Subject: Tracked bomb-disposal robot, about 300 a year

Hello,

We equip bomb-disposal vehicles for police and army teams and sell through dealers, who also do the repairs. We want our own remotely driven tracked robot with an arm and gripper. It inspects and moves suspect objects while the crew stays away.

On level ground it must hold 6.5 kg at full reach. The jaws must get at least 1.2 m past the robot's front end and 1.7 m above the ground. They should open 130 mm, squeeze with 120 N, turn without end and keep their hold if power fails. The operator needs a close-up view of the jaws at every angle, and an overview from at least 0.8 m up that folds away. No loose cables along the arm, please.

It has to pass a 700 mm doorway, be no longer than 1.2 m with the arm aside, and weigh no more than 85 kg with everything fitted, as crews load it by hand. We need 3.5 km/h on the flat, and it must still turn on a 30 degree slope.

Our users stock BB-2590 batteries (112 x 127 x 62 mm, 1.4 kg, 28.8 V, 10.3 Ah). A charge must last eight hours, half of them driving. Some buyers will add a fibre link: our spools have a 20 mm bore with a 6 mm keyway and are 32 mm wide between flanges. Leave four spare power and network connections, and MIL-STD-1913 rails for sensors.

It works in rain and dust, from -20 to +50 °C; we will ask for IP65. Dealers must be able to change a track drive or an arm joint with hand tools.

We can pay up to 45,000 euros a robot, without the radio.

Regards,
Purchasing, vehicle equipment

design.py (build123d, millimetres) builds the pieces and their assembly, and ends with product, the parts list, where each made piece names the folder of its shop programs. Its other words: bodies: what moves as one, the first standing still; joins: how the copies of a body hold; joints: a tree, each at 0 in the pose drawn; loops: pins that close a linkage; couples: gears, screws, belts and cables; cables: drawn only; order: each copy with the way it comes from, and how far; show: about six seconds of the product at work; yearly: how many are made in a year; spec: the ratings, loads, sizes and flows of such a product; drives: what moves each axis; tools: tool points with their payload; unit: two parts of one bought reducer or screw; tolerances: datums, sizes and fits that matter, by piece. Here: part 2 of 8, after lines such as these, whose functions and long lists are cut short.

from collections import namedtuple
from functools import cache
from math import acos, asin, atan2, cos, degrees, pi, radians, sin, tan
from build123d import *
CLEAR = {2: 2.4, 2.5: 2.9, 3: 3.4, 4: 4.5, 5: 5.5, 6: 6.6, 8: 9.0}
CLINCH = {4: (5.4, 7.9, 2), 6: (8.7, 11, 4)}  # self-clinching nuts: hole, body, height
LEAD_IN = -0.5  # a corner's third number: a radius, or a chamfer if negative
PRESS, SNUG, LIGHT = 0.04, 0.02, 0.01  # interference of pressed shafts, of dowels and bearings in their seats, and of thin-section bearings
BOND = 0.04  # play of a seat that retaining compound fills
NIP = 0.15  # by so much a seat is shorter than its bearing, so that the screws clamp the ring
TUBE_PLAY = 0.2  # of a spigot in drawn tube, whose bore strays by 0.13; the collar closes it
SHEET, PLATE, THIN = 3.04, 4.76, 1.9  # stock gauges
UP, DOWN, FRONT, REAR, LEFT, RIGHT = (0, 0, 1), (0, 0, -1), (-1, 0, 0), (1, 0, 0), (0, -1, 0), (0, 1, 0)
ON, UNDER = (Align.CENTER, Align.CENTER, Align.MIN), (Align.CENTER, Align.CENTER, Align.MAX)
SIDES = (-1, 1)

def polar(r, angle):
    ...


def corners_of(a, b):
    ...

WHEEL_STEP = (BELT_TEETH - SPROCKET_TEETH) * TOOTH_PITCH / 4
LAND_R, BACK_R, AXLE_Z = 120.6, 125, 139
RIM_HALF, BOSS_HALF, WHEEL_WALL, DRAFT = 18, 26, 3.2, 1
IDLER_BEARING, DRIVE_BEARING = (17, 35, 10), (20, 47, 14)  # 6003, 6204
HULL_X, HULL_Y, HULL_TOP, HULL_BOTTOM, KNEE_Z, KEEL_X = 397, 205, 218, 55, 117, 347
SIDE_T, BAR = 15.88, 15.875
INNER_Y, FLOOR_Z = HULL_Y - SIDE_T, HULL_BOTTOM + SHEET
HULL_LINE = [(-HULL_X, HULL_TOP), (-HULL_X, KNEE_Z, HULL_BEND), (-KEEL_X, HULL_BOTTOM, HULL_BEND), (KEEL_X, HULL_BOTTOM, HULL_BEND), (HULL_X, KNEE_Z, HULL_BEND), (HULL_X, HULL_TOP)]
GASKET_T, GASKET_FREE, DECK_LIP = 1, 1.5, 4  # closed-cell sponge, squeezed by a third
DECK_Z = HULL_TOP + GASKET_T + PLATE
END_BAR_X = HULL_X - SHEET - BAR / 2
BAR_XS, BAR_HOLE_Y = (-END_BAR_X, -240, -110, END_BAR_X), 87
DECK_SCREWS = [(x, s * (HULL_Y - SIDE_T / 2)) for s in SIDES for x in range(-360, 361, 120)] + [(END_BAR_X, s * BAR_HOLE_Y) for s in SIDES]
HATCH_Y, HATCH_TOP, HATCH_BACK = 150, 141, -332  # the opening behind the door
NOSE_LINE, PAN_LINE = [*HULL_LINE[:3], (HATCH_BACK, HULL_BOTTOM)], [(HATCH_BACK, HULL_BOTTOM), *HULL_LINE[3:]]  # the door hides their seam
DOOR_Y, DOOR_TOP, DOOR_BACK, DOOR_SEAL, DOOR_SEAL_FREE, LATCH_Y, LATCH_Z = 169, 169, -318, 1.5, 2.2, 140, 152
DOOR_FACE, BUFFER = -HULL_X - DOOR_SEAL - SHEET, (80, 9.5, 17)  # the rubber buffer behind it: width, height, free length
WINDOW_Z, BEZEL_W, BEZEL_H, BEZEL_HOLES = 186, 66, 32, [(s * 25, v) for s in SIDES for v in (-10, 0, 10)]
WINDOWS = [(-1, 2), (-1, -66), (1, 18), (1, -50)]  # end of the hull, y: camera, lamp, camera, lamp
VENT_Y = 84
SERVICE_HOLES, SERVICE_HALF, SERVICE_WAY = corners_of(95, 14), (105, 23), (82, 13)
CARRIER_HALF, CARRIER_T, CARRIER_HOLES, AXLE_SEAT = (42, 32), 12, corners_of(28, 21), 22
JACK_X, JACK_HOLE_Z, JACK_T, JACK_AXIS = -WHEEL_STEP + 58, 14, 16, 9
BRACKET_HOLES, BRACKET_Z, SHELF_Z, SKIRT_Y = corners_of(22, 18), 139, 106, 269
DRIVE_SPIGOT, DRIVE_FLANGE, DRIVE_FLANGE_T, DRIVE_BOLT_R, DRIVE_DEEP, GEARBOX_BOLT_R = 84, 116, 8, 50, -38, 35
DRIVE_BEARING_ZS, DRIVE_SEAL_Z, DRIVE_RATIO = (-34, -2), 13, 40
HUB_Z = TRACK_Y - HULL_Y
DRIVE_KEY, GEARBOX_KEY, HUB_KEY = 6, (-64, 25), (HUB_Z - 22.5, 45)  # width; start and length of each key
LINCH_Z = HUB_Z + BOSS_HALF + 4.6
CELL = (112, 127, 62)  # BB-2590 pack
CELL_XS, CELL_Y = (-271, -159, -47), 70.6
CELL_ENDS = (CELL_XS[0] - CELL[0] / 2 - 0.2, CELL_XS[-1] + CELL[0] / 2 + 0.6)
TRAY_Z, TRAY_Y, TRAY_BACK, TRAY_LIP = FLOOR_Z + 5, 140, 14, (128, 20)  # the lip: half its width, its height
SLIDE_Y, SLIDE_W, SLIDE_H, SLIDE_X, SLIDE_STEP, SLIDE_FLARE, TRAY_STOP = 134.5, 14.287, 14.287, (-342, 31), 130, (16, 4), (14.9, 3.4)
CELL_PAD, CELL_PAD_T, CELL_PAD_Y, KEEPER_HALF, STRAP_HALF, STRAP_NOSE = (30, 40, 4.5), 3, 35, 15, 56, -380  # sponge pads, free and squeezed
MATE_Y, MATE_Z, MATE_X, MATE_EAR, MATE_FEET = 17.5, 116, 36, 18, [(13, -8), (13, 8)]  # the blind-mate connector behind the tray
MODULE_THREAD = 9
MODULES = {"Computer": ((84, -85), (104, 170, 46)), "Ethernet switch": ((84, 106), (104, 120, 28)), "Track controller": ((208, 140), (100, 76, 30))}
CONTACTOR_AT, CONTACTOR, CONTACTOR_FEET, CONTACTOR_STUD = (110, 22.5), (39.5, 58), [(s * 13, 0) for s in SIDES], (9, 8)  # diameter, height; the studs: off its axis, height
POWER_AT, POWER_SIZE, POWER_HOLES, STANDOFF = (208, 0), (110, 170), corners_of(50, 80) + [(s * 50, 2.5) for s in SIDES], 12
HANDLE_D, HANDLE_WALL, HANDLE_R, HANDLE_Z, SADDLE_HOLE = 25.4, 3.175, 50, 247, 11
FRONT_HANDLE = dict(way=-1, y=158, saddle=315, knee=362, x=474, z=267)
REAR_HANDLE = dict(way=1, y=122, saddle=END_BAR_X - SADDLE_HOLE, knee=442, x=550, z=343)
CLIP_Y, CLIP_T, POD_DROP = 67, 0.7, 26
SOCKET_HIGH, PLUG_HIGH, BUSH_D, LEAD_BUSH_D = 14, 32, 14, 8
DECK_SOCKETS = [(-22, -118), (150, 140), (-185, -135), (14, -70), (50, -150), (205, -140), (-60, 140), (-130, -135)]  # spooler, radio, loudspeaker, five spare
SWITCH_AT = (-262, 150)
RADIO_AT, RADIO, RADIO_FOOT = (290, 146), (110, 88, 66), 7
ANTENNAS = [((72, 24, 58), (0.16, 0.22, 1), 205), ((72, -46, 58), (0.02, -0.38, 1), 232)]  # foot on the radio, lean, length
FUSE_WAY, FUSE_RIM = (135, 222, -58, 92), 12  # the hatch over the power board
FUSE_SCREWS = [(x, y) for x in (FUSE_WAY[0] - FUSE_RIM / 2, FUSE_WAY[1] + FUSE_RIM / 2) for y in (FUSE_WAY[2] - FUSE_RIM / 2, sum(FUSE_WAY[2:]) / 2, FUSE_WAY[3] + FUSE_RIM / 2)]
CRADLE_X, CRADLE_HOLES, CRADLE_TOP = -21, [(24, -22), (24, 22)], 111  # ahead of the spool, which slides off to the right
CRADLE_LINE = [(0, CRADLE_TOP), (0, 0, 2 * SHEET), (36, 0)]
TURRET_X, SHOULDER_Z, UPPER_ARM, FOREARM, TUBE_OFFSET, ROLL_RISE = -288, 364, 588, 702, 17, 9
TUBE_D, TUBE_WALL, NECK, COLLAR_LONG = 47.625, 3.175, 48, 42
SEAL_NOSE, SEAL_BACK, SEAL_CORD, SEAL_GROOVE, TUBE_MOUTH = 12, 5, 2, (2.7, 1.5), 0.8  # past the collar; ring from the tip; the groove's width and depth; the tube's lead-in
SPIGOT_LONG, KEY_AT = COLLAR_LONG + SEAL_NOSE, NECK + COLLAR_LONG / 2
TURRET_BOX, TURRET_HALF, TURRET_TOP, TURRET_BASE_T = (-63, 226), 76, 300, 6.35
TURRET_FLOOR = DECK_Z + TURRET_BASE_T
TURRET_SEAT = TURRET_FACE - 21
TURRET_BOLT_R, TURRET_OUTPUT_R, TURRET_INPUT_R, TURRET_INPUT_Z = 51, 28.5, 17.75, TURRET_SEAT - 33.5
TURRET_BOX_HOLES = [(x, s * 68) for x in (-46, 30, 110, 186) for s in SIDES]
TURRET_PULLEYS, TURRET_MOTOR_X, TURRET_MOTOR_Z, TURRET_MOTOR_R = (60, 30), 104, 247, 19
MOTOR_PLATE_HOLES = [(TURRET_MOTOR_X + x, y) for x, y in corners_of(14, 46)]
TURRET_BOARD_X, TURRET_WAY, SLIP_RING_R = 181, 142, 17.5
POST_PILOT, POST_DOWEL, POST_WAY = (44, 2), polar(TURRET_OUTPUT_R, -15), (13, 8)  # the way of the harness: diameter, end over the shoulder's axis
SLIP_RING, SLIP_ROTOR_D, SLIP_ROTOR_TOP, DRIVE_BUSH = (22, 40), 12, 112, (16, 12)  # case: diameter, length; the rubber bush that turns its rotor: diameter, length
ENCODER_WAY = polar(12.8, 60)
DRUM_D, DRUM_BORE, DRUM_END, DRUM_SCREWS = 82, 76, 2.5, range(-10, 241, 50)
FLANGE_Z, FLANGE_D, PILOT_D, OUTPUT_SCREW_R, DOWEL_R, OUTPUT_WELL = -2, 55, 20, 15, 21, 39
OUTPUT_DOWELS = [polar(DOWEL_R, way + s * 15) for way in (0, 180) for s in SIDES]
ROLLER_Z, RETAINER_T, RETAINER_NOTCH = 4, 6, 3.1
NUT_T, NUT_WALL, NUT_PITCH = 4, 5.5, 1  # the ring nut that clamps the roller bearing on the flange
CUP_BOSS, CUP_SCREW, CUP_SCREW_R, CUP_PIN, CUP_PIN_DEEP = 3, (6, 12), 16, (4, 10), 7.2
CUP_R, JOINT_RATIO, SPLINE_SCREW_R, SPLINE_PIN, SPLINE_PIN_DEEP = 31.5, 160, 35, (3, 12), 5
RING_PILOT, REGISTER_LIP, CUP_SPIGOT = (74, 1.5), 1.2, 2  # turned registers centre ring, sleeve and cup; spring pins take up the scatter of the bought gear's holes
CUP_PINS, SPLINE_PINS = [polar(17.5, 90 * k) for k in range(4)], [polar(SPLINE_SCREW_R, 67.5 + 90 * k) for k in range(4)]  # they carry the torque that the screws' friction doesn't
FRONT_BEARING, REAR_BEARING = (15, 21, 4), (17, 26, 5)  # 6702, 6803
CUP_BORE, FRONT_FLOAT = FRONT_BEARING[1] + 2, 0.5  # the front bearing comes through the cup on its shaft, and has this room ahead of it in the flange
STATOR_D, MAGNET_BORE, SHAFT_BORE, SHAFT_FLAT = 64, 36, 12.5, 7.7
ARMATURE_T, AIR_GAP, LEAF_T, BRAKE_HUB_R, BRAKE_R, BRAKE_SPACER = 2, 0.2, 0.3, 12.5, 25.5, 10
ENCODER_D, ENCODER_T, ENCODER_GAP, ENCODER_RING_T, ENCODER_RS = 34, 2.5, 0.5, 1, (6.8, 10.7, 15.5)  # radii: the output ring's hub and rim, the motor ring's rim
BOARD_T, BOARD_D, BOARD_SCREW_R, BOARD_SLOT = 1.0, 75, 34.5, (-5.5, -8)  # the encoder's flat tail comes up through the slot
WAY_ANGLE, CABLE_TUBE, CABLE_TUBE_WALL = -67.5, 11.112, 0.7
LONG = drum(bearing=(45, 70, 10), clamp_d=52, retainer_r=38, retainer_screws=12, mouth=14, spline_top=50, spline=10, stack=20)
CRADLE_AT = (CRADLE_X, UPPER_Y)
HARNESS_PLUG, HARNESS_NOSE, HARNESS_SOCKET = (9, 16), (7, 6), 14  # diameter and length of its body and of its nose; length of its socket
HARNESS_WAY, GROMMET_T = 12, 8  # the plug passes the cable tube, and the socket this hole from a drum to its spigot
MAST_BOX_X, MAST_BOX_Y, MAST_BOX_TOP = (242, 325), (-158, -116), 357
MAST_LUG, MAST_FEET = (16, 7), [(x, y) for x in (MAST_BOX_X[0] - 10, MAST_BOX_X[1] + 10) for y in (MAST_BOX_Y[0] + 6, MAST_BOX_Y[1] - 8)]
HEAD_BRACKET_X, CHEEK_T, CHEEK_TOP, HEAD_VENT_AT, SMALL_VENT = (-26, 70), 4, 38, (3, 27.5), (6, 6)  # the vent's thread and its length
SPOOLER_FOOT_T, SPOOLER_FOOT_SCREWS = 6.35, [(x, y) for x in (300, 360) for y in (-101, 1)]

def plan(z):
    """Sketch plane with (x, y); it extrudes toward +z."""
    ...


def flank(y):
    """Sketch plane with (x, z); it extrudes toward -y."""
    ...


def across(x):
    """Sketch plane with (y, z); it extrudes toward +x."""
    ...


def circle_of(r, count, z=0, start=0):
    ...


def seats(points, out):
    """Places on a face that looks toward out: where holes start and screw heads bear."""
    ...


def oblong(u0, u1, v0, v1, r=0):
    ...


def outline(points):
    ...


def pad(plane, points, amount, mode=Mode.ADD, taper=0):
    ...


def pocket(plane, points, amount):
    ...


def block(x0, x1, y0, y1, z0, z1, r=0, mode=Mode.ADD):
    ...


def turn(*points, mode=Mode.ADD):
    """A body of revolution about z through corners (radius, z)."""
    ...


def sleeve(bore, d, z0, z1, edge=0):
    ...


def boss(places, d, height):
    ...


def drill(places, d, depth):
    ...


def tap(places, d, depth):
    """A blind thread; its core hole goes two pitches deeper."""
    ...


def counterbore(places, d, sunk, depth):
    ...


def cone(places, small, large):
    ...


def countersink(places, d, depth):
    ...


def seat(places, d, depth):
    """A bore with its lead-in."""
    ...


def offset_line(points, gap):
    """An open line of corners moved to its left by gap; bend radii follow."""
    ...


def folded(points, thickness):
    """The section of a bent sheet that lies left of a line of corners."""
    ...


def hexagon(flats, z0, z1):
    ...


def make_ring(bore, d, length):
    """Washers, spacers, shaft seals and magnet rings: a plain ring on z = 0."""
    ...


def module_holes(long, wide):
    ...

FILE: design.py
@cache
def make_drive_shaft():
    r, clip, collar = DRIVE_BEARING[0] / 2, DRIVE_BEARING_ZS[0], (DRIVE_BEARING_ZS[1] + DRIVE_BEARING[2], HUB_Z - BOSS_HALF)
    with BuildPart() as shaft:
        turn((0, -66), (r, -66, -1), (r, clip - 1.3), (r - 0.5, clip - 1.3), (r - 0.5, clip), (r, clip), (r, collar[0]), (12.5, collar[0]), (12.5, collar[1], LEAD_IN),
             (r - 0.02, collar[1]), (r - 0.02, LINCH_Z + 6, -1.5), (0, LINCH_Z + 6))
        for z, long in (GEARBOX_KEY, HUB_KEY):  # DIN 6885 keyways
            pocket(across(r - 3.5), oblong(-DRIVE_KEY / 2, DRIVE_KEY / 2, z, z + long, DRIVE_KEY / 2), 4)
        drill(seats([(r, 0, LINCH_Z)], REAR), 4.6, 2 * r)
    return shaft.part


@cache
def make_circlip():
    with BuildPart() as clip:
        with BuildSketch():
            with Locations((0, 0.5)):
                Circle(11.6)
            add(outline(oblong(-5.8, 5.8, -13, -6, 1.5)))
            Circle(9.5, mode=Mode.SUBTRACT)
            add(outline(oblong(-1.8, 1.8, -14, 0)), mode=Mode.SUBTRACT)
            with Locations([(s * 3.8, -10.9) for s in SIDES]):
                Circle(1, mode=Mode.SUBTRACT)
        extrude(amount=1.2)
    return clip.part


@cache
def make_linch_pin():
    """Its spring ring lies shut over the end of the shaft."""
    with BuildPart() as pin:
        boss(seats([(-22, 0, 0)], REAR), 4.5, 38)
        block(14.2, 21, -3.5, 3.5, -2.25, 9.5, 2)
        with Locations((0, 0, 7.4)):
            Torus(17.5, 1)
    return pin.part


@cache
def make_track_gearbox():
    with BuildPart() as case:
        turn((17.5, 0), (40, 0, -1), (40, -52), (7, -52), (7, -44), (31, -44), (31, -30), (17.5, -30))
        drill(seats(circle_of(GEARBOX_BOLT_R, 4, 0, 45), UP), 6, 12)
    return case.part


@cache
def make_track_gearbox_output():
    """The planet carrier with its keyed bore."""
    with BuildPart() as carrier:
        turn((10, -0.5), (17.2, -0.5), (17.2, -30.3), (30.5, -30.3), (30.5, -43.7), (6.3, -43.7), (6.3, -33), (0, -33), (0, -29), (10, -29))
        block(0, 12.8, -DRIVE_KEY / 2, DRIVE_KEY / 2, -29, 0, mode=Mode.SUBTRACT)
    return carrier.part


@cache
def make_track_stator():
    with BuildPart() as stator:
        turn((6.3, -52), (39, -52, -1), (39, -114, -1), (6.3, -114), (6.3, -108), (22, -108), (22, -58), (6.3, -58))
    return stator.part


@cache
def make_track_rotor():
    """With the sun wheel, the brake disc and the encoder's magnet."""
    with BuildPart() as rotor:
        turn((0, -34), (6, -34), (6, -59), (21.4, -59), (21.4, -107), (6, -107), (6, -116), (29, -116), (29, -120), (6, -120), (6, -142), (0, -142))
    return rotor.part


@cache
def make_track_brake():
    with BuildPart() as brake:
        turn((30, -114), (38, -114), (38, -140, -1), (6.3, -140), (6.3, -120.2), (30, -120.2))
    return brake.part


@cache
def make_track_encoder():
    with BuildPart() as encoder:
        turn((8, -140), (22, -140), (22, -150, -1), (0, -150), (0, -143), (8, -143))
    return encoder.part


# ======================================================== Hull
def side_plate():
    """The left one, with its outer face on y = 0."""
    on_face = lambda points: seats([(x, 0, z) for x, z in points], LEFT)
    with BuildPart() as plate:
        pad(flank(0), HULL_LINE, -SIDE_T)
        for x0, x1, z0, z1 in ((-232, -193, 70, 192), (-125, -46, 70, 192), (46, 125, 70, 192), (193, 250, 70, 192), (-186, -132, 70, 108), (132, 186, 70, 108), (-39, 39, 70, 106), (-340, -239, 70, 106),
                               (-384, -354, 122, 192), (-347, -239, 169, 192), (-186, -132, 168, 192), (-39, 39, 169, 192), (132, 186, 168, 192), (-337, -298, 114, 162), (-19, 19, 114, 162)):
            pocket(flank(SIDE_T), oblong(x0, x1, z0, z1, 10), SIDE_T - 3)
        seat(on_face([(WHEEL_STEP, AXLE_Z)]), DRIVE_SPIGOT, SIDE_T)
        tap(on_face([(WHEEL_STEP + x, AXLE_Z + z) for x, z, _ in circle_of(DRIVE_BOLT_R, 6)]), 6, 10)
        tap(on_face([(x0 + x, AXLE_Z + z) for x0 in (-WHEEL_STEP, 0) for x, z in CARRIER_HOLES]), 6, 10)
        tap(on_face([(JACK_X, AXLE_Z + s * JACK_HOLE_Z) for s in SIDES]), 5, 10)
        tap(on_face([(s * WHEEL_STEP / 2 + x, BRACKET_Z + z) for s in SIDES for x, z in BRACKET_HOLES]), 5, 10.5)
        tap(seats([(x, SIDE_T / 2, HULL_TOP) for x, y in DECK_SCREWS if y < -INNER_Y], UP), 6, 12)
    return plate.part


@cache
def make_left_side_plate():
    return side_plate()


@cache
def make_right_side_plate():
    with BuildPart() as plate:
        add(mirror(side_plate(), Plane.XZ, mode=Mode.PRIVATE))
    return plate.part


def window_place(end, y):
    return Location(Plane((end * HULL_X, y, WINDOW_Z), x_dir=(0, end, 0), z_dir=(end, 0, 0)))


SERVICE = Location(Plane(((HULL_X + KEEL_X) / 2, 0, (KNEE_Z + HULL_BOTTOM) / 2), x_dir=RIGHT, z_dir=(KNEE_Z - HULL_BOTTOM, 0, KEEL_X - HULL_X)))
MODULE_PLACES = {name: [Pos(x, s * y, FLOOR_Z) for s in (SIDES if name == "Track controller" else (1,))] for name, ((x, y), _) in MODULES.items()}
MODULE_SCREWS = [at * Pos(0, 0, -SHEET) * hole for name, places in MODULE_PLACES.items() for at in places for hole in module_holes(*MODULES[name][1][:2])]
SLIDE_MID = sum(SLIDE_X) / 2
SLIDE_SCREWS = seats([(SLIDE_MID + k * SLIDE_STEP, s * (SLIDE_Y + SLIDE_W - 4), HULL_BOTTOM) for s in SIDES for k in (-1, 0, 1)], DOWN)
CONTACTOR_SCREWS = seats([(CONTACTOR_AT[0] + x, CONTACTOR_AT[1] + y, HULL_BOTTOM) for x, y in CONTACTOR_FEET], DOWN)
MATE_SCREWS = seats([(MATE_X + x, MATE_Y + y, HULL_BOTTOM) for x, y in MATE_FEET], DOWN)
POWER_POSTS = [(POWER_AT[0] + x, POWER_AT[1] + y) for x, y in POWER_HOLES]


def windows(end):
    for place in [window_place(end, y) for way, y in WINDOWS if way == end]:
        pocket(Plane(place), oblong(-18, 18, -11, 11, 3), -SHEET)
        drill([place * Pos(u, v) for u, v in BEZEL_HOLES], CLEAR[3], SHEET)


def service_outline(out):
    long, wide = SERVICE_WAY
    return oblong(-long - out, long + out, -wide - out, wide + out, 8 + out)


def hatch_way():
    """The way that the batteries take."""
    block(-HULL_X - 20, HATCH_BACK, -HATCH_Y, HATCH_Y, 0, HATCH_TOP, mode=Mode.SUBTRACT)


@cache
def make_nose_plate():
    with BuildPart() as plate:
        pad(flank(INNER_Y), folded(NOSE_LINE, SHEET), 2 * INNER_Y)
        hatch_way()
        drill(seats([(-HULL_X, s * LATCH_Y, LATCH_Z) for s in SIDES], FRONT), CLINCH[6][0], SHEET)
        windows(-1)
    return plate.part


@cache
def make_hull_pan():
    with BuildPart() as pan:
        pad(flank(INNER_Y), folded(PAN_LINE, SHEET), 2 * INNER_Y)
        windows(1)
        drill(seats([(HULL_X, VENT_Y, WINDOW_Z)], REAR), 12, SHEET)
        pocket(Plane(SERVICE), service_outline(0), -SHEET)
        drill([SERVICE * Pos(u, v) for u, v in SERVICE_HOLES], CLINCH[4][0], SHEET)
        drill(MODULE_SCREWS + CONTACTOR_SCREWS + SLIDE_SCREWS, CLEAR[4], SHEET)
        drill(seats([(x, y, HULL_BOTTOM) for x, y in POWER_POSTS], DOWN) + MATE_SCREWS, CLEAR[3], SHEET)
    return pan.part


@cache
def make_cross_bar():
    with BuildPart() as bar:
        Box(BAR, 2 * INNER_Y, BAR, align=UNDER)
        drill(seats([(0, s * y, 0) for s in SIDES for y in (BAR_HOLE_Y, REAR_HANDLE["y"])], UP), 6, BAR)
    return bar.part


LATCHES = [Location(Plane((DOOR_FACE, s * LATCH_Y, LATCH_Z), x_dir=RIGHT, z_dir=FRONT)) for s in SIDES]


def door_line(gap):
    return offset_line([(-HULL_X, DOOR_TOP), *HULL_LINE[1:3], (DOOR_BACK, HULL_BOTTOM)], -gap)


@cache
def make_door():
    with BuildPart() as door:
        pad(flank(DOOR_Y), folded(door_line(DOOR_SEAL + SHEET), SHEET), 2 * DOOR_Y)
        drill(LATCHES, CLEAR[6], SHEET)
    return door.part


@cache
def make_door_seal():
    with BuildPart() as seal:
        pad(flank(DOOR_Y - 2), folded(door_line(DOOR_SEAL), DOOR_SEAL_FREE), 2 * DOOR_Y - 4)
        hatch_way()
        drill(seats([(-HULL_X - DOOR_SEAL, s * LATCH_Y, LATCH_Z) for s in SIDES], FRONT), CLEAR[6], DOOR_SEAL_FREE)
    return seal.part


@cache
def make_door_keeper():
    # The door's lower lip slides up its ramp, which squeezes the seal along the whole belly
    back, lip = DOOR_BACK + 0.5, HULL_BOTTOM - DOOR_SEAL - SHEET
    with BuildPart() as keeper:
        pad(flank(DOOR_Y), [(back, HULL_BOTTOM), (back + 18.5, HULL_BOTTOM), (back + 5.5, lip - 3.5, 4), (back - 12.5, lip - 3.5, 0.6), (back - 12.5, lip - 1.9, 0.6), (back - 6, lip), (back, lip)], 2 * DOOR_Y)
    return keeper.part


@cache
def make_latch_plate():
    with BuildPart() as plate:
        pad(plan(0), [(-28, -6, 3), (0, -17, 12), (28, -6, 3), (28, 6, 3), (0, 17, 12), (-28, 6, 3)], THIN)
        drill([Pos(0, 0, THIN)], CLEAR[6], THIN)
    return plate.part


@cache
def make_door_screw():
    """Captive wing-head screw."""
    with BuildPart() as screw:
        turn((0, -14), (3, -14, -0.6), (3, 0), (14, 0), (14, 2), (11, 6), (0, 6))
        pad(flank(3), [(-17, 5), (17, 5), (15, 16, 4), (-15, 16, 4)], 6)
    return screw.part


@cache
def make_clinch_nut(d):
    hole, body, high = CLINCH[d]
    with BuildPart() as nut:
        turn((d / 2, -0.9), (hole / 2, -0.9), (hole / 2, 0), (body / 2, 0), (body / 2, high), (d / 2, high))
    return nut.part


@cache
def make_bezel():
    with BuildPart() as bezel:
        block(-BEZEL_W / 2, BEZEL_W / 2, -BEZEL_H / 2, BEZEL_H / 2, 0, SHEET, 4)
        block(-17, 17, -10, 10, 0, SHEET, 2, Mode.SUBTRACT)
        drill([Pos(u, v, SHEET) for u, v in BEZEL_HOLES], CLEAR[3], SHEET)
    return bezel.part


WINDOW_THREADS = [Pos(u, v, 0) for u, v in BEZEL_HOLES]


@cache
def make_window_unit(lamp):
    """A sealed drive camera or lamp; its nose stands in the hull's wall."""
    with BuildPart() as unit:
        block(-30, 30, -14, 14, -30, 0, 3)
        block(-17.5, 17.5, -10.5, 10.5, 0, SHEET - 0.2, 3)
        boss([Pos(u, 0, SHEET - 0.2) for u in ((-10, 0, 10) if lamp else (0,))], 8 if lamp else 15, 1.5)
        drill(WINDOW_THREADS, 3, 8)
    return unit.part


@cache
def make_vent():
    with BuildPart() as vent:
        turn((0, -8), (6, -8, -0.6), (6, 0), (11, 0), (11, 3), (7, 5), (0, 5))
    return vent.part


@cache
def make_small_vent():
    d, long = SMALL_VENT
    with BuildPart() as vent:
        turn((0, -long), (d / 2, -long, LEAD_IN), (d / 2, 0), (6, 0), (6, 6, 1), (0, 6))
        hexagon(14, 0, 4)
    return vent.part


@cache
def make_service_cover():
    with BuildPart() as cover:
        block(-SERVICE_HALF[0], SERVICE_HALF[0], -SERVICE_HALF[1], SERVICE_HALF[1], 0, 6.35, 8)
        pocket(plan(6.35), oblong(-40, 40, -13, 13, 12), -3)
        pocket(plan(0), service_outline(7.3), GASKET_T)
        drill([Pos(u, v, 6.35) for u, v in SERVICE_HOLES], CLEAR[4], 6.35)
    return cover.part


@cache
def make_service_gasket():
    with BuildPart() as gasket:
        pad(plan(0), service_outline(7), GASKET_FREE)
        pocket(plan(0), service_outline(0), GASKET_FREE)
    return gasket.part


def handle_screws(handle):
    return [(handle["way"] * (handle["saddle"] + j * SADDLE_HOLE), s * handle["y"]) for j in SIDES for s in SIDES]


DECK_WAYS = [(TURRET_X + TURRET_WAY, 0), (sum(MAST_BOX_X) / 2, sum(MAST_BOX_Y) / 2)]
TURRET_SCREWS = [(x, s * BAR_HOLE_Y) for x in BAR_XS[:3] for s in SIDES]
HANDLE_SCREWS = handle_screws(FRONT_HANDLE) + handle_screws(REAR_HANDLE)  # the last two reach the rear cross bar
GASKET_HOLES, RADIO_HOLES = DECK_SCREWS + TURRET_SCREWS + HANDLE_SCREWS[-2:], corners_of(RADIO[0] / 2 - 8, RADIO[1] / 2 - 8)


@cache
def make_deck():
    on_top = lambda points: seats([(x, y, PLATE) for x, y in points], UP)
    with BuildPart() as deck:
        block(-HULL_X - DECK_LIP, HULL_X + DECK_LIP, -HULL_Y - 2, HULL_Y + 2, 0, PLATE, 8)
        drill(on_top(DECK_SCREWS + TURRET_SCREWS + HANDLE_SCREWS), CLEAR[6], PLATE)
        drill(on_top([(CRADLE_AT[0] + x, CRADLE_AT[1] + y) for x, y in CRADLE_HOLES]), 5, PLATE)
        drill(on_top(DECK_SOCKETS + [SWITCH_AT]), 16, PLATE)
        drill(on_top(SPOOLER_FOOT_SCREWS), 5, PLATE)
        block(*FUSE_WAY, 0, PLATE, 8, Mode.SUBTRACT)
        drill(on_top(FUSE_SCREWS), 4, PLATE)
        drill(on_top(MAST_FEET + [(RADIO_AT[0] + x, RADIO_AT[1] + y) for x, y in RADIO_HOLES]), 4, PLATE)
        drill(on_top([(TURRET_X, 0)]), 50, PLATE)
        drill(on_top(DECK_WAYS), BUSH_D, PLATE)
    return deck.part


@cache
def make_deck_gasket():
    edges = [-END_BAR_X, *BAR_XS[1:3], END_BAR_X]
    with BuildPart() as gasket:
        block(-HULL_X, HULL_X, -HULL_Y, HULL_Y, 0, GASKET_FREE, 4)
        for a, b in zip(edges, edges[1:]):
            block(a + BAR / 2, b - BAR / 2, -INNER_Y, INNER_Y, 0, GASKET_FREE, 4, Mode.SUBTRACT)
        drill([Pos(x, y, GASKET_FREE) for x, y in GASKET_HOLES], 11.3, GASKET_FREE)
    return gasket.part


def fuse_hatch(thick):
    x0, x1, y0, y1 = FUSE_WAY
    block(x0 - FUSE_RIM, x1 + FUSE_RIM, y0 - FUSE_RIM, y1 + FUSE_RIM, 0, thick, FUSE_RIM / 2)


@cache
def make_fuse_cover():
    # Under it a hand reaches every fuse and plug of the power board
    with BuildPart() as cover:
        fuse_hatch(SHEET)
        drill([Pos(x, y, SHEET) for x, y in FUSE_SCREWS], CLEAR[4], SHEET)
    return cover.part


@cache
def make_fuse_gasket():
    with BuildPart() as gasket:
        fuse_hatch(GASKET_FREE)
        block(*FUSE_WAY, 0, GASKET_FREE, 8, Mode.SUBTRACT)
        drill([Pos(x, y, GASKET_FREE) for x, y in FUSE_SCREWS], 7.3, GASKET_FREE)
    return gasket.part


# ======================================================== Batteries and boards
@cache
def make_tray_slide():
    """The right one as drawn; turned round, it is the left one. The tray runs in its groove, whose mouths are flared."""
    half, low, (long, flare) = SLIDE_X[1] - SLIDE_MID, TRAY_Z - FLOOR_Z, SLIDE_FLARE
    high, ends = low + SHEET + 0.4, [(-half, flare), (long - half, 0), (half - long, 0), (half, flare)]
    with BuildPart() as slide:
        block(-half, half, 0, SLIDE_W, 0, SLIDE_H)
        pocket(flank(0), [(x, low - out) for x, out in ends] + [(x, high + out) for x, out in ends[::-1]], SLIDE_Y - TRAY_Y - 0.4)
        drill(seats([(k * SLIDE_STEP, SLIDE_W - 4, SLIDE_H) for k in (-1, 0, 1)], UP), 4, SLIDE_H)
        drill(seats([(s * (TRAY_STOP[0] - SLIDE_MID), TRAY_STOP[1], SLIDE_H) for s in SIDES], UP), 4, SLIDE_H)
    return slide.part


TRAY_LINE = [(CELL_ENDS[0] - SHEET, TRAY_LIP[1]), (CELL_ENDS[0] - SHEET, 0, 2 * SHEET), (TRAY_BACK, 0)]
CELL_TOP = TRAY_Z + SHEET + CELL[2]
KEEPER_Z, KEEPER_Y = CELL_TOP + CELL_PAD_T, CELL_Y + CELL[1] / 2 + 0.2
KEEPER_LINE = [(-KEEPER_Y, -20), (-KEEPER_Y, 0, THIN), (KEEPER_Y, 0, THIN), (KEEPER_Y, -20)]
STRAP_Z, STRAP_LINE = KEEPER_Z + THIN, [(STRAP_NOSE, -16), (STRAP_NOSE, 0, SHEET), (CELL_ENDS[1], 0, SHEET), (CELL_ENDS[1], -25)]
TRAY_PLUG, TRAY_SOCKET = (Location(Plane((x, MATE_Y, MATE_Z), x_dir=RIGHT, z_dir=out)) for x, out in ((CELL_ENDS[1] + SHEET, REAR), (MATE_X, FRONT)))
MATE_HOLES, MATE_LINE = [Pos(s * MATE_EAR, 0) for s in SIDES], [(0, MATE_Z - FLOOR_Z + 8), (0, 0, 2 * SHEET), (30, 0)]


@cache
def make_battery_tray():
    """Its lip stops the packs in front. Its rear corners meet a screw in each slide, and the door's buffer holds it there."""
    front, step, lip = CELL_ENDS[0] - SHEET - 1, CELL_ENDS[0] + 8, TRAY_LIP[0]
    side = [(front, lip), (step, lip), (step, TRAY_Y, 3), (TRAY_BACK, TRAY_Y, -4)]
    with BuildPart() as tray:
        pad(flank(TRAY_Y), folded(TRAY_LINE, SHEET), 2 * TRAY_Y)
        pad(plan(0), [*side, *[(x, -y, *rest) for x, y, *rest in side[::-1]]], TRAY_LIP[1], Mode.INTERSECT)
        for x in CELL_XS:
            for s in SIDES:
                block(x - 40, x + 40, s * CELL_Y - 46, s * CELL_Y + 46, 0, SHEET, 12, Mode.SUBTRACT)
        drill(seats([(x, 0, SHEET) for x in CELL_XS], UP), CLEAR[5], SHEET)
    return tray.part


@cache
def make_pack_keeper():
    """Presses two packs down through sponge pads, and its legs keep them in at the sides."""
    with BuildPart() as keeper:
        pad(across(-KEEPER_HALF), folded(KEEPER_LINE, THIN), 2 * KEEPER_HALF)
        drill([Pos(0, 0, THIN)], CLEAR[5], THIN)
    return keeper.part

@cache
def make_battery_strap():
    """Its front end is the handle that the tray is drawn and carried by; its rear leg stops the packs and carries the plug."""
    with BuildPart() as strap:
        pad(flank(STRAP_HALF), folded(STRAP_LINE, SHEET), 2 * STRAP_HALF)
        block(STRAP_NOSE + 12, STRAP_NOSE + 47, -45, 45, 0, SHEET, 12, Mode.SUBTRACT)
        drill(seats([(x, 0, SHEET) for x in CELL_XS], UP), CLEAR[5], SHEET)
        drill([Pos(0, 0, -STRAP_Z) * TRAY_PLUG * at for at in MATE_HOLES], 3, SHEET)
    return strap.part


SPACER_LONG = CELL[2] + CELL_PAD_T
SPACER_THREADS = seats([(0, 0, 0)], DOWN) + seats([(0, 0, SPACER_LONG)], UP)


@cache
def make_strap_spacer():
    with BuildPart() as spacer:
        sleeve(0, 14, 0, SPACER_LONG, -0.3)
        drill(SPACER_THREADS, 5, 12)
    return spacer.part


@cache
def make_tray_plug():
    """Its ears lie on z = 0; it floats by a few tenths of a millimetre and finds its socket."""
    with BuildPart() as plug:
        block(-MATE_EAR - 4, MATE_EAR + 4, -7, 7, 0, 3, 2)
        block(-14.5, 14.5, -7, 7, 0, 7)
        block(-12.5, 12.5, -5, 5, 0, 16, 1)
        drill([at * Pos(0, 0, 3) for at in MATE_HOLES], CLEAR[3], 3)
    return plug.part


@cache
def make_tray_socket():
    with BuildPart() as shroud:
        block(-MATE_EAR - 4, MATE_EAR + 4, -7, 7, 0, 3, 2)
        block(-14.5, 14.5, -7, 7, 0, 16)
        block(-12.9, 12.9, -5.4, 5.4, 7, 16, 1, Mode.SUBTRACT)
        drill([at * Pos(0, 0, 3) for at in MATE_HOLES], CLEAR[3], 3)
    return shroud.part


@cache
def make_socket_bracket():
    """Stands between the computer and the Ethernet switch."""
    z, wide = MATE_Z - FLOOR_Z, MATE_EAR + 6
    with BuildPart() as bracket:
        pad(flank(wide), folded(MATE_LINE, SHEET), 2 * wide)
        pad(across(-1), [(-14, -1), (14, -1), (14, z - 8, 2), (wide, z - 8, 2), (wide, z + 8, 2), (-wide, z + 8, 2), (-wide, z - 8, 2), (-14, z - 8, 2)], 40, Mode.INTERSECT)
        drill(seats([(0, s * MATE_EAR, z) for s in SIDES], FRONT), 3, SHEET)
        drill([Pos(x, y, SHEET) for x, y in MATE_FEET], 3, SHEET)
    return bracket.part


@cache
def make_battery():
    with BuildPart() as pack:
        pad(flank(CELL[1] / 2), oblong(-CELL[0] / 2, CELL[0] / 2, 0, CELL[2], 4), CELL[1])
        drill(seats([(20, CELL[1] / 2, CELL[2] / 2)], RIGHT), 24, 4)  # its six-pin socket
    return pack.part


CONTACTOR_THREADS = seats([(x, y, 0) for x, y in CONTACTOR_FEET], DOWN)


@cache
def make_contactor():
    (d, high), (y, stud) = CONTACTOR, CONTACTOR_STUD
    with BuildPart() as case:
        turn((0, 0), (d / 2, 0), (d / 2, high, 2), (0, high))
        boss([Pos(0, s * y, high) for s in SIDES], 10, stud)
        drill(CONTACTOR_THREADS, 4, MODULE_THREAD)
    return case.part


@cache
def make_standoff():
    with BuildPart() as standoff:
        hexagon(5.5, 0, STANDOFF)
        Hole(1.5)
    return standoff.part


@cache
def make_power_board():
    with BuildPart() as board:
        block(-POWER_SIZE[0] / 2, POWER_SIZE[0] / 2, -POWER_SIZE[1] / 2, POWER_SIZE[1] / 2, 0, 1.6)
        drill([Pos(x, y, 1.6) for x, y in POWER_HOLES], 3.2, 1.6)
    return board.part


# ======================================================== Handles and fittings of the deck
def handle_corners(handle):
    way, y = handle["way"], handle["y"]
    leg = [(way * (handle["saddle"] - 2 * SADDLE_HOLE), HANDLE_Z), (way * handle["knee"], HANDLE_Z), (way * handle["x"], handle["z"])]
    return [(x, -y, z) for x, z in leg] + [(x, y, z) for x, z in leg[::-1]]


def handle_tube(handle):
    with BuildPart() as tube:
        with BuildLine() as centre:
            FilletPolyline(*handle_corners(handle), radius=HANDLE_R)
        with BuildSketch(Plane(handle_corners(handle)[0], z_dir=(handle["way"], 0, 0))):
            Circle(HANDLE_D / 2)
            Circle(HANDLE_D / 2 - HANDLE_WALL, mode=Mode.SUBTRACT)
        sweep(path=centre.wire())
        drill(seats([(x, y, HANDLE_Z + HANDLE_D / 2) for x, y in handle_screws(handle)], UP), CLEAR[6], HANDLE_D)
    return tube.part


@cache
def make_front_handle():
    return handle_tube(FRONT_HANDLE)


@cache
def make_rear_handle():
    return handle_tube(REAR_HANDLE)


@cache
def make_handle_saddle():
    high = HANDLE_Z - DECK_Z
    with BuildPart() as saddle:
        pad(across(-20), [(-13, 0), (13, 0), (11, high - 8), (-11, high - 8)], 40)
        drill(seats([(20, 0, high)], REAR), HANDLE_D, 40)
        drill(seats([(s * SADDLE_HOLE, 0, high) for s in SIDES], UP), CLEAR[6], high)
    return saddle.part


@cache
def make_handle_insert():
    """Closes a handle's end and keeps its screws from crushing it."""
    r, long = HANDLE_D / 2 - HANDLE_WALL - 0.15, 3 * SADDLE_HOLE + 8
    with BuildPart() as insert:
        turn((0, -long), (r, -long, -1), (r, 0), (HANDLE_D / 2, 0), (HANDLE_D / 2, 4, -1.5), (0, 4))
        drill(seats([(r, 0, -k * SADDLE_HOLE) for k in (1, 3)], REAR), CLEAR[6], 2 * r)
    return insert.part


@cache
def make_p_clip():
    """Round the handle, whose axis is y; its tail points rearward."""
    with BuildPart() as clip:
        boss(seats([(0, -5, 0)], RIGHT), HANDLE_D + 2 * CLIP_T, 10)
        block(0, 30, -5, 5, -HANDLE_D / 2 - CLIP_T, -HANDLE_D / 2 + CLIP_T)
        block(0, 30, -5, 5, -HANDLE_D / 2, 0.04 - HANDLE_D / 2, mode=Mode.SUBTRACT)
        drill(seats([(0, 5, 0)], RIGHT), HANDLE_D, 10)
        drill(seats([(23, 0, 0)], UP), CLEAR[4], HANDLE_D)
    return clip.part


POD_TOP = -HANDLE_D / 2 - CLIP_T
POD_LINE = [(-CLIP_Y - 7, POD_TOP - THIN), (-CLIP_Y + 16, POD_TOP - THIN, THIN), (-CLIP_Y + 26, -POD_DROP - 6, 2 * THIN), (CLIP_Y - 26, -POD_DROP - 6, 2 * THIN), (CLIP_Y - 16, POD_TOP - THIN, THIN), (CLIP_Y + 7, POD_TOP - THIN)]
POD_AT = Pos(44, 0, -POD_DROP - 6 + THIN)
POD_THREADS = seats([(0, s * 20, 0) for s in SIDES], DOWN)


@cache
def make_pod_bracket():
    """Hangs from the front handle and carries the loudspeaker."""
    with BuildPart() as bracket:
        pad(across(12), folded(POD_LINE, THIN), 56)
        drill(seats([(23, s * CLIP_Y, POD_TOP) for s in SIDES], UP), CLEAR[4], THIN)
        drill([POD_AT * Pos(0, 0, -THIN) * at for at in POD_THREADS], CLEAR[4], THIN)
    return bracket.part


@cache
def make_speaker():
    with BuildPart() as speaker:
        pad(flank(34), [(-24, 0), (24, 0), (24, 40, 4), (-12, 44, 4), (-24, 30, 4)], 68)
        drill(POD_THREADS, 4, MODULE_THREAD)
    return speaker.part


@cache
def make_main_switch():
    with BuildPart() as switch:
        turn((0, -24), (7.4, -24), (7.4, -9), (8, -9), (8, 0), (24, 0), (24, 18, 2), (19, 18), (19, 24), (22, 24), (22, 38, 3), (0, 38))
    return switch.part


ANTENNA_SEATS = [Location(Plane(foot, z_dir=lean)) for foot, lean, _ in ANTENNAS]


@cache
def make_radio():
    long, wide, high = RADIO
    with BuildPart() as radio:
        block(-long / 2, long / 2, -wide / 2, wide / 2, 0, high - 10, 6)
        with Locations((0, 0, high - 10)):
            with GridLocations(0, 10, 1, 7):
                Box(long - 16, 3, 10, align=ON)
        block(long / 2 - 6, long / 2 + 26, -wide / 2 - 10, wide / 2 - 10, 42, 52, 4)
        boss([at * Pos(0, 0, -10) for at in ANTENNA_SEATS], 14, 10)
        drill(ANTENNA_SEATS, 8, 9)
        counterbore([Pos(x, y, high) for x, y in RADIO_HOLES], 4, high - RADIO_FOOT, high)
    return radio.part


@cache
def make_antenna(length):
    with BuildPart() as antenna:
        turn((0, -6), (4, -6, -0.6), (4, 0), (7.5, 0), (7.5, 16), (5, 18), (5, 50), (7.5, 54), (7.5, 80), (6.8, 82), (6.8, length, 3), (0, length))
    return antenna.part


@cache
def make_arm_cradle():
    """The stowed upper arm lies in its notch."""
    with BuildPart() as cradle:
        pad(flank(36), folded(CRADLE_LINE, SHEET), 72)
        pocket(across(-1), [(-32, CRADLE_TOP), (0, CRADLE_TOP - 56, 25), (32, CRADLE_TOP)], SHEET + 2)
        drill([Pos(x, y, SHEET) for x, y in CRADLE_HOLES], CLEAR[5], SHEET)
    return cradle.part


# ======================================================== Turret
@cache
def make_turret_housing():
    x0, x1 = TURRET_BOX
    from_below = lambda points, z: seats([(p[0], p[1], z) for p in points], DOWN)
    with BuildPart() as housing:
        pad(plan(TURRET_FLOOR), [(x0, -TURRET_HALF, 18), (x1, -TURRET_HALF, -32), (x1, TURRET_HALF, -32), (x0, TURRET_HALF, 18)], TURRET_TOP - TURRET_FLOOR)
        chamfer(housing.faces().sort_by(Axis.Z)[-1].edges(), 2)
        for x, y in TURRET_BOX_HOLES[2:]:  # a rib stands outside each screw of the long sides but the front pair
            out = 1 if y > 0 else -1
            pad(plan(TURRET_FLOOR), [(x - 8, out * (TURRET_HALF - 1)), (x - 8, out * TURRET_HALF), (x - 2, out * (TURRET_HALF + 1.5)), (x + 2, out * (TURRET_HALF + 1.5)), (x + 8, out * TURRET_HALF), (x + 8, out * (TURRET_HALF - 1))],
                TURRET_TOP - 3 - TURRET_FLOOR)
        with BuildSketch(plan(TURRET_FLOOR)):
            Circle(58.5)
            add(outline([(0, -58.5), (20, -61), (x1 - 4, -61, 40), (x1 - 4, 61, 40), (20, 61), (0, 58.5)]))
        extrude(amount=TURRET_SEAT + 9 - TURRET_FLOOR, mode=Mode.SUBTRACT)
        pocket(plan(TURRET_FLOOR), [(66, -61, 8), (x1 - 4, -61, 40), (x1 - 4, 61, 40), (66, 61, 8)], TURRET_TOP - 3 - TURRET_FLOOR)
        a, b = TURRET_MOTOR_X - 21, TURRET_MOTOR_X + 21
        for s in SIDES:  # ribs for the motor plate
            pad(plan(TURRET_MOTOR_Z), [(a - 8, s * 62), (a - 8, s * 61), (a, s * 61, 8), (a, s * 39, 6), (b, s * 39, 6), (b, s * 61, 8), (b + 8, s * 61), (b + 8, s * 62)], TURRET_TOP - 2 - TURRET_MOTOR_Z)
        drill(from_below([(0, 0)], TURRET_SEAT + 9), 90.1, 11.5)
        drill([Pos(0, 0, TURRET_TOP)], 77, 4)
        tap(from_below(circle_of(TURRET_BOLT_R, 12), TURRET_SEAT + 9), 4, 9)
        tap(from_below(MOTOR_PLATE_HOLES, TURRET_MOTOR_Z), 4, 9)
        tap(from_below(TURRET_BOX_HOLES, TURRET_FLOOR), 6, 12)
    return housing.part


BOARD_HOLES, SERVO_HOLES = circle_of(BOARD_SCREW_R, 4, 0, WAY_ANGLE + 45), circle_of(BOARD_SCREW_R, 4, 0, 45)
SERVO_PLUGS = {"in": (-19, -2), "out": (27, 2), "motor": (17, 13), "brake": (27, -13), "Hall": (17, -19), "encoder": (BOARD_SLOT[0], -13)}


@cache
def make_turret_base():
    on_top = lambda points: seats([(p[0], p[1], TURRET_BASE_T) for p in points], UP)
    with BuildPart() as base:
        block(BAR_XS[0] - TURRET_X - 10, TURRET_BOX[1] + 2, -BAR_HOLE_Y - 10, BAR_HOLE_Y + 10, 0, TURRET_BASE_T, 10)
        drill(on_top([(x - TURRET_X, y) for x, y in TURRET_SCREWS]), CLEAR[6], TURRET_BASE_T)
        countersink(seats([(x, y, 0) for x, y in TURRET_BOX_HOLES], DOWN), 6, TURRET_BASE_T)
        drill(on_top([(0, 0)]), SLIP_RING[0] + 0.4, TURRET_BASE_T)
        pocket(Plane(Rot(0, 0, 60)), oblong(9, 15.5, -2, 2, 1.9), TURRET_BASE_T)  # the encoder's lead
        drill(on_top([(TURRET_WAY, 0)]), BUSH_D, TURRET_BASE_T)
        drill(on_top(circle_of(SLIP_RING_R, 3)), 3, TURRET_BASE_T)
        drill(on_top([(TURRET_BOARD_X + x, y) for x, y, _ in BOARD_HOLES]), 2.5, TURRET_BASE_T)
    return base.part


@cache
def make_motor_plate():
    """Its slots tension the turret's belt."""
    with BuildPart() as plate:
        block(-26, 26, -54, 54, 0, SHEET, 6)
        with BuildSketch():
            with Locations([(x - TURRET_MOTOR_X, y) for x, y in MOTOR_PLATE_HOLES]):
                SlotCenterToCenter(3, CLEAR[4])
        extrude(amount=SHEET, mode=Mode.SUBTRACT)
        drill([Pos(0, 0, SHEET)], 22.3, SHEET)
        drill(seats(circle_of(TURRET_MOTOR_R + 3, 4, SHEET, 45), UP), CLEAR[3], SHEET)
    return plate.part


@cache
def make_turret_reducer():
    with BuildPart() as case:
        turn((17.95, -27.5), (45, -27.5, -0.8), (45, 0), (57.5, 0), (57.5, 9), (45, 9), (45, 20, -0.8), (38.45, 20), (38.45, 2), (17.95, 2))
        drill(seats(circle_of(TURRET_BOLT_R, 12, 9), UP), CLEAR[4], 9)
    return case.part


@cache
def make_turret_output():
    """Its pilot and one dowel place the shoulder post."""
    with BuildPart() as disc:
        sleeve(35.9, 76, 2.3, 21, LEAD_IN)
        turn((17.95, 21), (POST_PILOT[0] / 2 - 0.02, 21), (POST_PILOT[0] / 2 - 0.02, 21 + POST_PILOT[1], LEAD_IN), (17.95, 21 + POST_PILOT[1]))
        drill(seats(circle_of(TURRET_OUTPUT_R, 12, 21), UP), 4, 8)
        drill([Pos(*POST_DOWEL, 21)], 4, 5)
    return disc.part


@cache
def make_turret_input():
    with BuildPart() as shaft:
        turn((14.5, -33.5), (21, -33.5), (21, -27.9), (17.5, -27.9), (17.5, 22, LEAD_IN), (14.5, 22))
        drill(seats(circle_of(TURRET_INPUT_R, 6, -33.5), DOWN), 3, 5.5)
    return shaft.part


@cache
def make_turret_motor():
    """With its brake and encoder; the shaft points down."""
    with BuildPart() as motor:
        turn((4.2, -2), (11, -2), (11, 0), (28, 0), (28, 30), (26, 30), (26, 47, -1), (0, 47), (0, 44), (4.2, 44))
        drill(seats(circle_of(TURRET_MOTOR_R + 3, 4, 0, 45), DOWN), 3, 7)
    return motor.part


@cache
def make_flat_shaft(d, z0, z1):
    """A motor's shaft; the set screw's flat looks to +x."""
    with BuildPart() as shaft:
        sleeve(0, d, z0, z1, -0.3)
        block(d / 2 - 0.5, d, -d, d, z0, z1, mode=Mode.SUBTRACT)
    return shaft.part


@cache
def make_slip_ring(d, long, holes, hole):
    """The fixed part: its flange lies under z = 0."""
    with BuildPart() as case:
        turn((0.14 * d, -2.5), (holes + hole, -2.5), (holes + hole, 0), (d / 2, 0), (d / 2, long), (0.28 * d, long), (0.28 * d, 2), (0.14 * d, 2))
        drill(seats(circle_of(holes, 3), UP), CLEAR[hole], 2.5)
    return case.part


@cache
def make_turret_rings():
    with BuildPart() as case:
        add(make_slip_ring(*SLIP_RING, SLIP_RING_R, 3))
        drill([Pos(ENCODER_WAY)], 3, 2.5)
    return case.part


@cache
def make_turret_ring_rotor():
    """Its top is the socket of the arm's harness."""
    with BuildPart() as rotor:
        add(make_flat_shaft(SLIP_ROTOR_D, 2.2, SLIP_ROTOR_TOP))
        drill([Pos(0, 0, SLIP_ROTOR_TOP)], *HARNESS_NOSE)
    return rotor.part


@cache
def make_drive_bush():
    """Turns the slip ring's rotor by its flat, and gives way to any offset."""
    with BuildPart() as bush:
        sleeve(SLIP_ROTOR_D - 0.2, DRIVE_BUSH[0] + 0.2, 0, DRIVE_BUSH[1], -0.8)
        block(SLIP_ROTOR_D / 2 - 0.6, SLIP_ROTOR_D / 2 + 0.2, -2.6, 2.6, 0, DRIVE_BUSH[1])
    return bush.part


@cache
def make_harness_plug():
    """Its shoulder lies on z = 0."""
    (d, long), (nose, deep) = HARNESS_PLUG, HARNESS_NOSE
    with BuildPart() as plug:
        turn((0, -deep), (nose / 2, -deep, LEAD_IN), (nose / 2, 0), (d / 2, 0), (d / 2, long, -1), (0, long))
    return plug.part


@cache
def make_harness_socket():
    """It hangs on its lead and is no thicker than the plug; its mouth is z = 0."""
    with BuildPart() as body:
        sleeve(0, HARNESS_PLUG[0], -HARNESS_SOCKET, 0, -0.3)
        drill([Pos()], *HARNESS_NOSE)
    return body.part


@cache
def make_harness_grommet():
    """Holds the socket in the mouth of a spigot, flush with z = 0, and closes the drum; it pulls out by hand."""
    with BuildPart() as grommet:
        sleeve(HARNESS_PLUG[0] - 0.3, SPIGOT_BORE + 0.5, -GROMMET_T, 0, -1)
    return grommet.part


# ======================================================== Pitch joint
def drum_and_neck(d, z0, z1, z, offset, neck_d, neck):
    """A barrel about z, and a neck that leaves it toward -y with one side nearly tangent."""
    turn((0, z0), (d / 2, z0), (d / 2, z1, 1.5), (0, z1))
    flare = min(4.5, offset / 2, (z1 - z0 - neck_d) / 2 - 0.5)
    loft([Plane((offset - flare, 0, z), x_dir=REAR, z_dir=LEFT) * Face(Wire.make_circle(neck_d / 2 + flare)), Plane((offset, -neck, z), x_dir=REAR, z_dir=LEFT) * Face(Wire.make_circle(neck_d / 2))], ruled=True)


def spigot(place, d, long, bore, deep):
    """The stub that a tube slides onto."""
    with BuildPart(mode=Mode.PRIVATE) as stub:
        turn((0, 0), (d / 2, 0), (d / 2, long, -1), (0, long))
    add(place * stub.part)
    drill([place * Pos(0, 0, long)], bore, deep)


def seal_groove(place, d, long):
    """For the O-ring near the tip of a spigot."""
    wide, deep = SEAL_GROOVE
    add(place * Pos(0, 0, long - SEAL_BACK - wide / 2) * make_ring(d - 2 * deep, d + 1, wide), mode=Mode.SUBTRACT)


SPIGOT_D, SPIGOT_BORE = TUBE_D - 2 * TUBE_WALL - TUBE_PLAY, 32


def drum_seats(size):
    return [Rot(0, 0, a) * Pos(DRUM_D / 2, 0, size.mouth + 10.5) * Rot(0, 90, 0) for a in DRUM_SCREWS]


def drum_spigot(size):
    return Location(Plane((TUBE_OFFSET, -NECK, size.long / 2), x_dir=REAR, z_dir=LEFT))


def retainer_seats(size, z):
    return seats(circle_of(size.retainer_r, size.retainer_screws, z, 15), DOWN)


def cup_seats(z):
    return seats(circle_of(CUP_SCREW_R, 8, z, 22.5), UP)


def way_z(size):
    """Where the harness leaves a drum for its neck."""
    return size.spline_top + 7.5


@cache
def make_joint_shell(size=LONG):
    with BuildPart() as shell:
        drum_and_neck(DRUM_D, size.mouth, size.long, size.long / 2, TUBE_OFFSET, 47, NECK)
        spigot(drum_spigot(size), SPIGOT_D, SPIGOT_LONG, SPIGOT_BORE, SPIGOT_LONG + 6)
        seal_groove(drum_spigot(size), SPIGOT_D, SPIGOT_LONG)
        mouth = seats([(0, 0, size.mouth)], DOWN)
        drill(mouth, DRUM_BORE, size.floor - size.mouth)
        cone(mouth, DRUM_BORE, DRUM_BORE + 2.8)  # leads the cartridge in, and is the O-ring's triangular groove
        drill(seats([(polar(DRUM_BORE / 2, WAY_ANGLE)[0], -NECK, way_z(size))], LEFT), HARNESS_WAY, 18)
        countersink(drum_seats(size), 4, 5)
        drill([Pos(TUBE_OFFSET, -KEY_AT, size.long / 2 + SPIGOT_D / 2)], 5, 8)
    return shell.part


def register_lip(r, z, way):
    """Corners of the lip that takes a pilot of the circular spline, from the outside in."""
    return [(r, z + way * REGISTER_LIP, -0.3), (RING_PILOT[0] / 2, z + way * REGISTER_LIP), (RING_PILOT[0] / 2, z)]


@cache
def make_gear_case(size=LONG):
    """In the long joints a collar of the drum's full diameter holds the bearing."""
    r, bore, face, ledge = DRUM_BORE / 2 - 0.02, size.bearing[1] / 2, RETAINER_T + NIP, size.roller_top + 1.3
    collar = [(DRUM_D / 2, face, -0.3), (DRUM_D / 2, size.mouth, -0.3), (r, size.mouth)] if size.mouth > RETAINER_T else [(r, face)]
    step = [(CUP_R + 1, ledge), (bore - 2.4, ledge), (bore - 2.4, size.roller_top)] if bore - 2.4 < CUP_R else [(CUP_R + 1, size.roller_top)]
    with BuildPart() as case:
        turn((bore, face, -0.3), *collar, *register_lip(r, size.spline_z, 1), (CUP_R + 1, size.spline_z), *step, (bore, size.roller_top))
        tap(retainer_seats(size, face), 3, 5.8)
        tap(seats(circle_of(SPLINE_SCREW_R, 8, size.spline_z), UP), 3, 9.3)
        drill([Pos(x, y, size.spline_z) for x, y in SPLINE_PINS], SPLINE_PIN[0], SPLINE_PIN_DEEP)
        drill(drum_seats(size), 4, 10)
    return case.part


@cache
def make_bearing_retainer(size=LONG):
    bore = size.bearing[1] / 2
    land = bore - 2.6
    with BuildPart() as retainer:
        turn((31, 0, -0.3), (DRUM_D / 2, 0, -1), (DRUM_D / 2, RETAINER_T), (bore, RETAINER_T, -0.3), (bore, ROLLER_Z), (land, ROLLER_Z), *([(land, 3.5), (30.4, 3.5)] if land > 31 else []), (30.4, 3), (31, 3))
        notch = outline(oblong(size.retainer_r - 3.3, DRUM_D, -3.3, 3.3, 3.3))
        extrude([Rot(0, 0, 15 + 360 * k / size.retainer_screws) * notch for k in range(size.retainer_screws)], RETAINER_NOTCH, mode=Mode.SUBTRACT)
        drill(retainer_seats(size, 0), CLEAR[3], RETAINER_T)
    return retainer.part


@cache
def make_output_flange(size=LONG):
    """Its journal ends in a fine thread for the bearing's nut, and its end face is the seat of the gear's cup."""
    r, bore, end, front = (size.bearing[0] - BOND / 2) / 2, (FRONT_BEARING[1] + BOND) / 2, size.cup_z, size.roller_top - FRONT_BEARING[2]
    shoulder = [(FLANGE_D / 2, ROLLER_Z - 0.5), (size.clamp_d / 2, ROLLER_Z - 0.5)] * (size.clamp_d < FLANGE_D) + [(size.clamp_d / 2, ROLLER_Z)]
    with BuildPart() as flange:
        turn((5.6, FLANGE_Z - 2), (PILOT_D / 2 - 0.02, FLANGE_Z - 2, LEAD_IN), (PILOT_D / 2 - 0.02, FLANGE_Z), (FLANGE_D / 2, FLANGE_Z, LEAD_IN), *shoulder, (r, ROLLER_Z), (r, end, -0.3),
             ((CUP_BORE - SNUG) / 2, end), ((CUP_BORE - SNUG) / 2, end + CUP_SPIGOT, -0.3), (bore, end + CUP_SPIGOT, -0.3),
             (bore, front - FRONT_FLOAT), (bore - 1.5, front - FRONT_FLOAT), (bore - 1.5, front - 1), (5.6, front - 1))
        tap(cup_seats(end), CUP_SCREW[0], CUP_SCREW[1] - CUP_BOSS + 1.5)
        tap(seats(circle_of(OUTPUT_SCREW_R, 4, FLANGE_Z, 45), DOWN), 5, 7.2)
        drill([Pos(x, y, end) for x, y in CUP_PINS], CUP_PIN[0], CUP_PIN_DEEP)
        drill(seats([(x, y, FLANGE_Z) for x, y in OUTPUT_DOWELS], DOWN), 6, 5)
    return flange.part


def nut_section(size, bore, lead_in=0):
    r, land = size.bearing[0] / 2 + NUT_WALL, size.clamp_d / 2
    return [(bore / 2, 0, lead_in), (land, 0), (land, 0.5), (r, 0.5, -0.3), (r, NUT_T), (bore / 2, NUT_T, lead_in)]


@cache
def make_bearing_nut(size=LONG):
    """It bears on the roller bearing's inner ring alone, whatever its width, and takes a pin spanner."""
    with BuildPart() as nut:
        turn(*nut_section(size, size.bearing[0]))
        drill(seats(circle_of((size.bearing[0] + NUT_WALL) / 2, 6, NUT_T, 30), UP), 3, NUT_T)
    return nut.part


def tube_end(size):
    return size.encoder_z + ENCODER_GAP + ENCODER_T


def shaft_end(size):
    return size.encoder_z - ENCODER_RING_T - ENCODER_GAP


@cache
def make_cable_tube(size=LONG):
    with BuildPart() as tube:
        sleeve(CABLE_TUBE - 2 * CABLE_TUBE_WALL, CABLE_TUBE, FLANGE_Z - 2, tube_end(size))
    return tube.part


@cache
def make_rotor_shaft(size=LONG):
    front, rear, start = (FRONT_BEARING[0] + LIGHT) / 2, (REAR_BEARING[0] + LIGHT) / 2, size.roller_top - FRONT_BEARING[2]
    shoulder, seat_r, hub_z, end = size.rear_z + REAR_BEARING[2], MAGNET_BORE / 2 - 0.02, size.armature_z - LEAF_T - AIR_GAP, shaft_end(size)
    with BuildPart() as shaft:
        turn((SHAFT_BORE / 2, start), (front, start, -0.3), (front, size.spline_z), (rear, size.spline_z, -0.3), (rear, shoulder), (rear + 1.2, shoulder), (rear + 1.2, shoulder + 1), (seat_r, shoulder + 1, LEAD_IN),
             (seat_r, hub_z - 1), (seat_r + 1.5, hub_z - 1), (seat_r + 1.5, hub_z), (rear, hub_z), (rear, end, -0.3), (SHAFT_BORE / 2, end))
        block(SHAFT_FLAT, 10, -9, 9, size.spline_z - 1, size.spline_top + 1, mode=Mode.SUBTRACT)  # drives the wave generator
        block(SHAFT_FLAT, 10, -9, 9, hub_z, size.encoder_z, mode=Mode.SUBTRACT)  # and the brake's hub
    return shaft.part


@cache
def make_motor_sleeve(size=LONG):
    """The circular spline's pilot centres it on the gear."""
    r, bore, top, foot = DRUM_BORE / 2 - 0.02, (REAR_BEARING[1] + BOND) / 2, size.rear_z + REAR_BEARING[2], size.spline_top
    with BuildPart() as case:
        turn((bore - 1.3, foot + 0.5), (CUP_R + 1, foot + 0.5), (CUP_R + 1, foot), *register_lip(r, foot, -1)[::-1], (r, size.sleeve_top, -0.8), (STATOR_D / 2 + 0.02, size.sleeve_top, -0.3), (STATOR_D / 2 + 0.02, size.stator_z),
             (STATOR_D / 2 - 1.2, size.stator_z), (STATOR_D / 2 - 1.2, foot + 2), (bore + 2.5, foot + 2), (bore + 2.5, top), (bore, top, -0.3), (bore, size.rear_z), (bore - 1.3, size.rear_z))
        drill(seats(circle_of(SPLINE_SCREW_R, 8, size.sleeve_top), UP), CLEAR[3], size.sleeve_top - foot)
        tap([Pos(x, y, size.sleeve_top) for x, y, _ in BOARD_HOLES], 2.5, 7.2)
        cable_notch(foot + 3, size.sleeve_top)
    return case.part


def cable_notch(z0, z1, angle=WAY_ANGLE):
    extrude(Rot(0, 0, angle) * plan(z0) * outline(oblong(33.6, 50, -7, 7, 3.3)), z1 - z0, mode=Mode.SUBTRACT)


@cache
def make_servo_board():
    """x points toward its notch."""
    with BuildPart() as board:
        sleeve(12, BOARD_D, 0, BOARD_T)
        drill([Pos(x, y, BOARD_T) for x, y, _ in SERVO_HOLES], 2.7, BOARD_T)
        cable_notch(0, BOARD_T, 0)
        with BuildSketch():
            with Locations(BOARD_SLOT):
                SlotOverall(6, 2)
        extrude(amount=BOARD_T, mode=Mode.SUBTRACT)
    return board.part


@cache
def make_circular_spline(size=LONG):
    wide, bore = size.spline_top - size.spline_z, 2 * CUP_R + 0.6
    with BuildPart() as ring:
        sleeve(bore, RING_PILOT[0] - SNUG, size.spline_z, size.spline_top, -0.2)
        sleeve(bore, DRUM_BORE - 0.04, size.spline_z + RING_PILOT[1], size.spline_top - RING_PILOT[1], -0.4)
        drill(seats(circle_of(SPLINE_SCREW_R, 8, size.spline_top), UP), CLEAR[3], wide)
        drill([Pos(x, y, size.spline_top) for x, y in SPLINE_PINS], SPLINE_PIN[0], wide)
    return ring.part
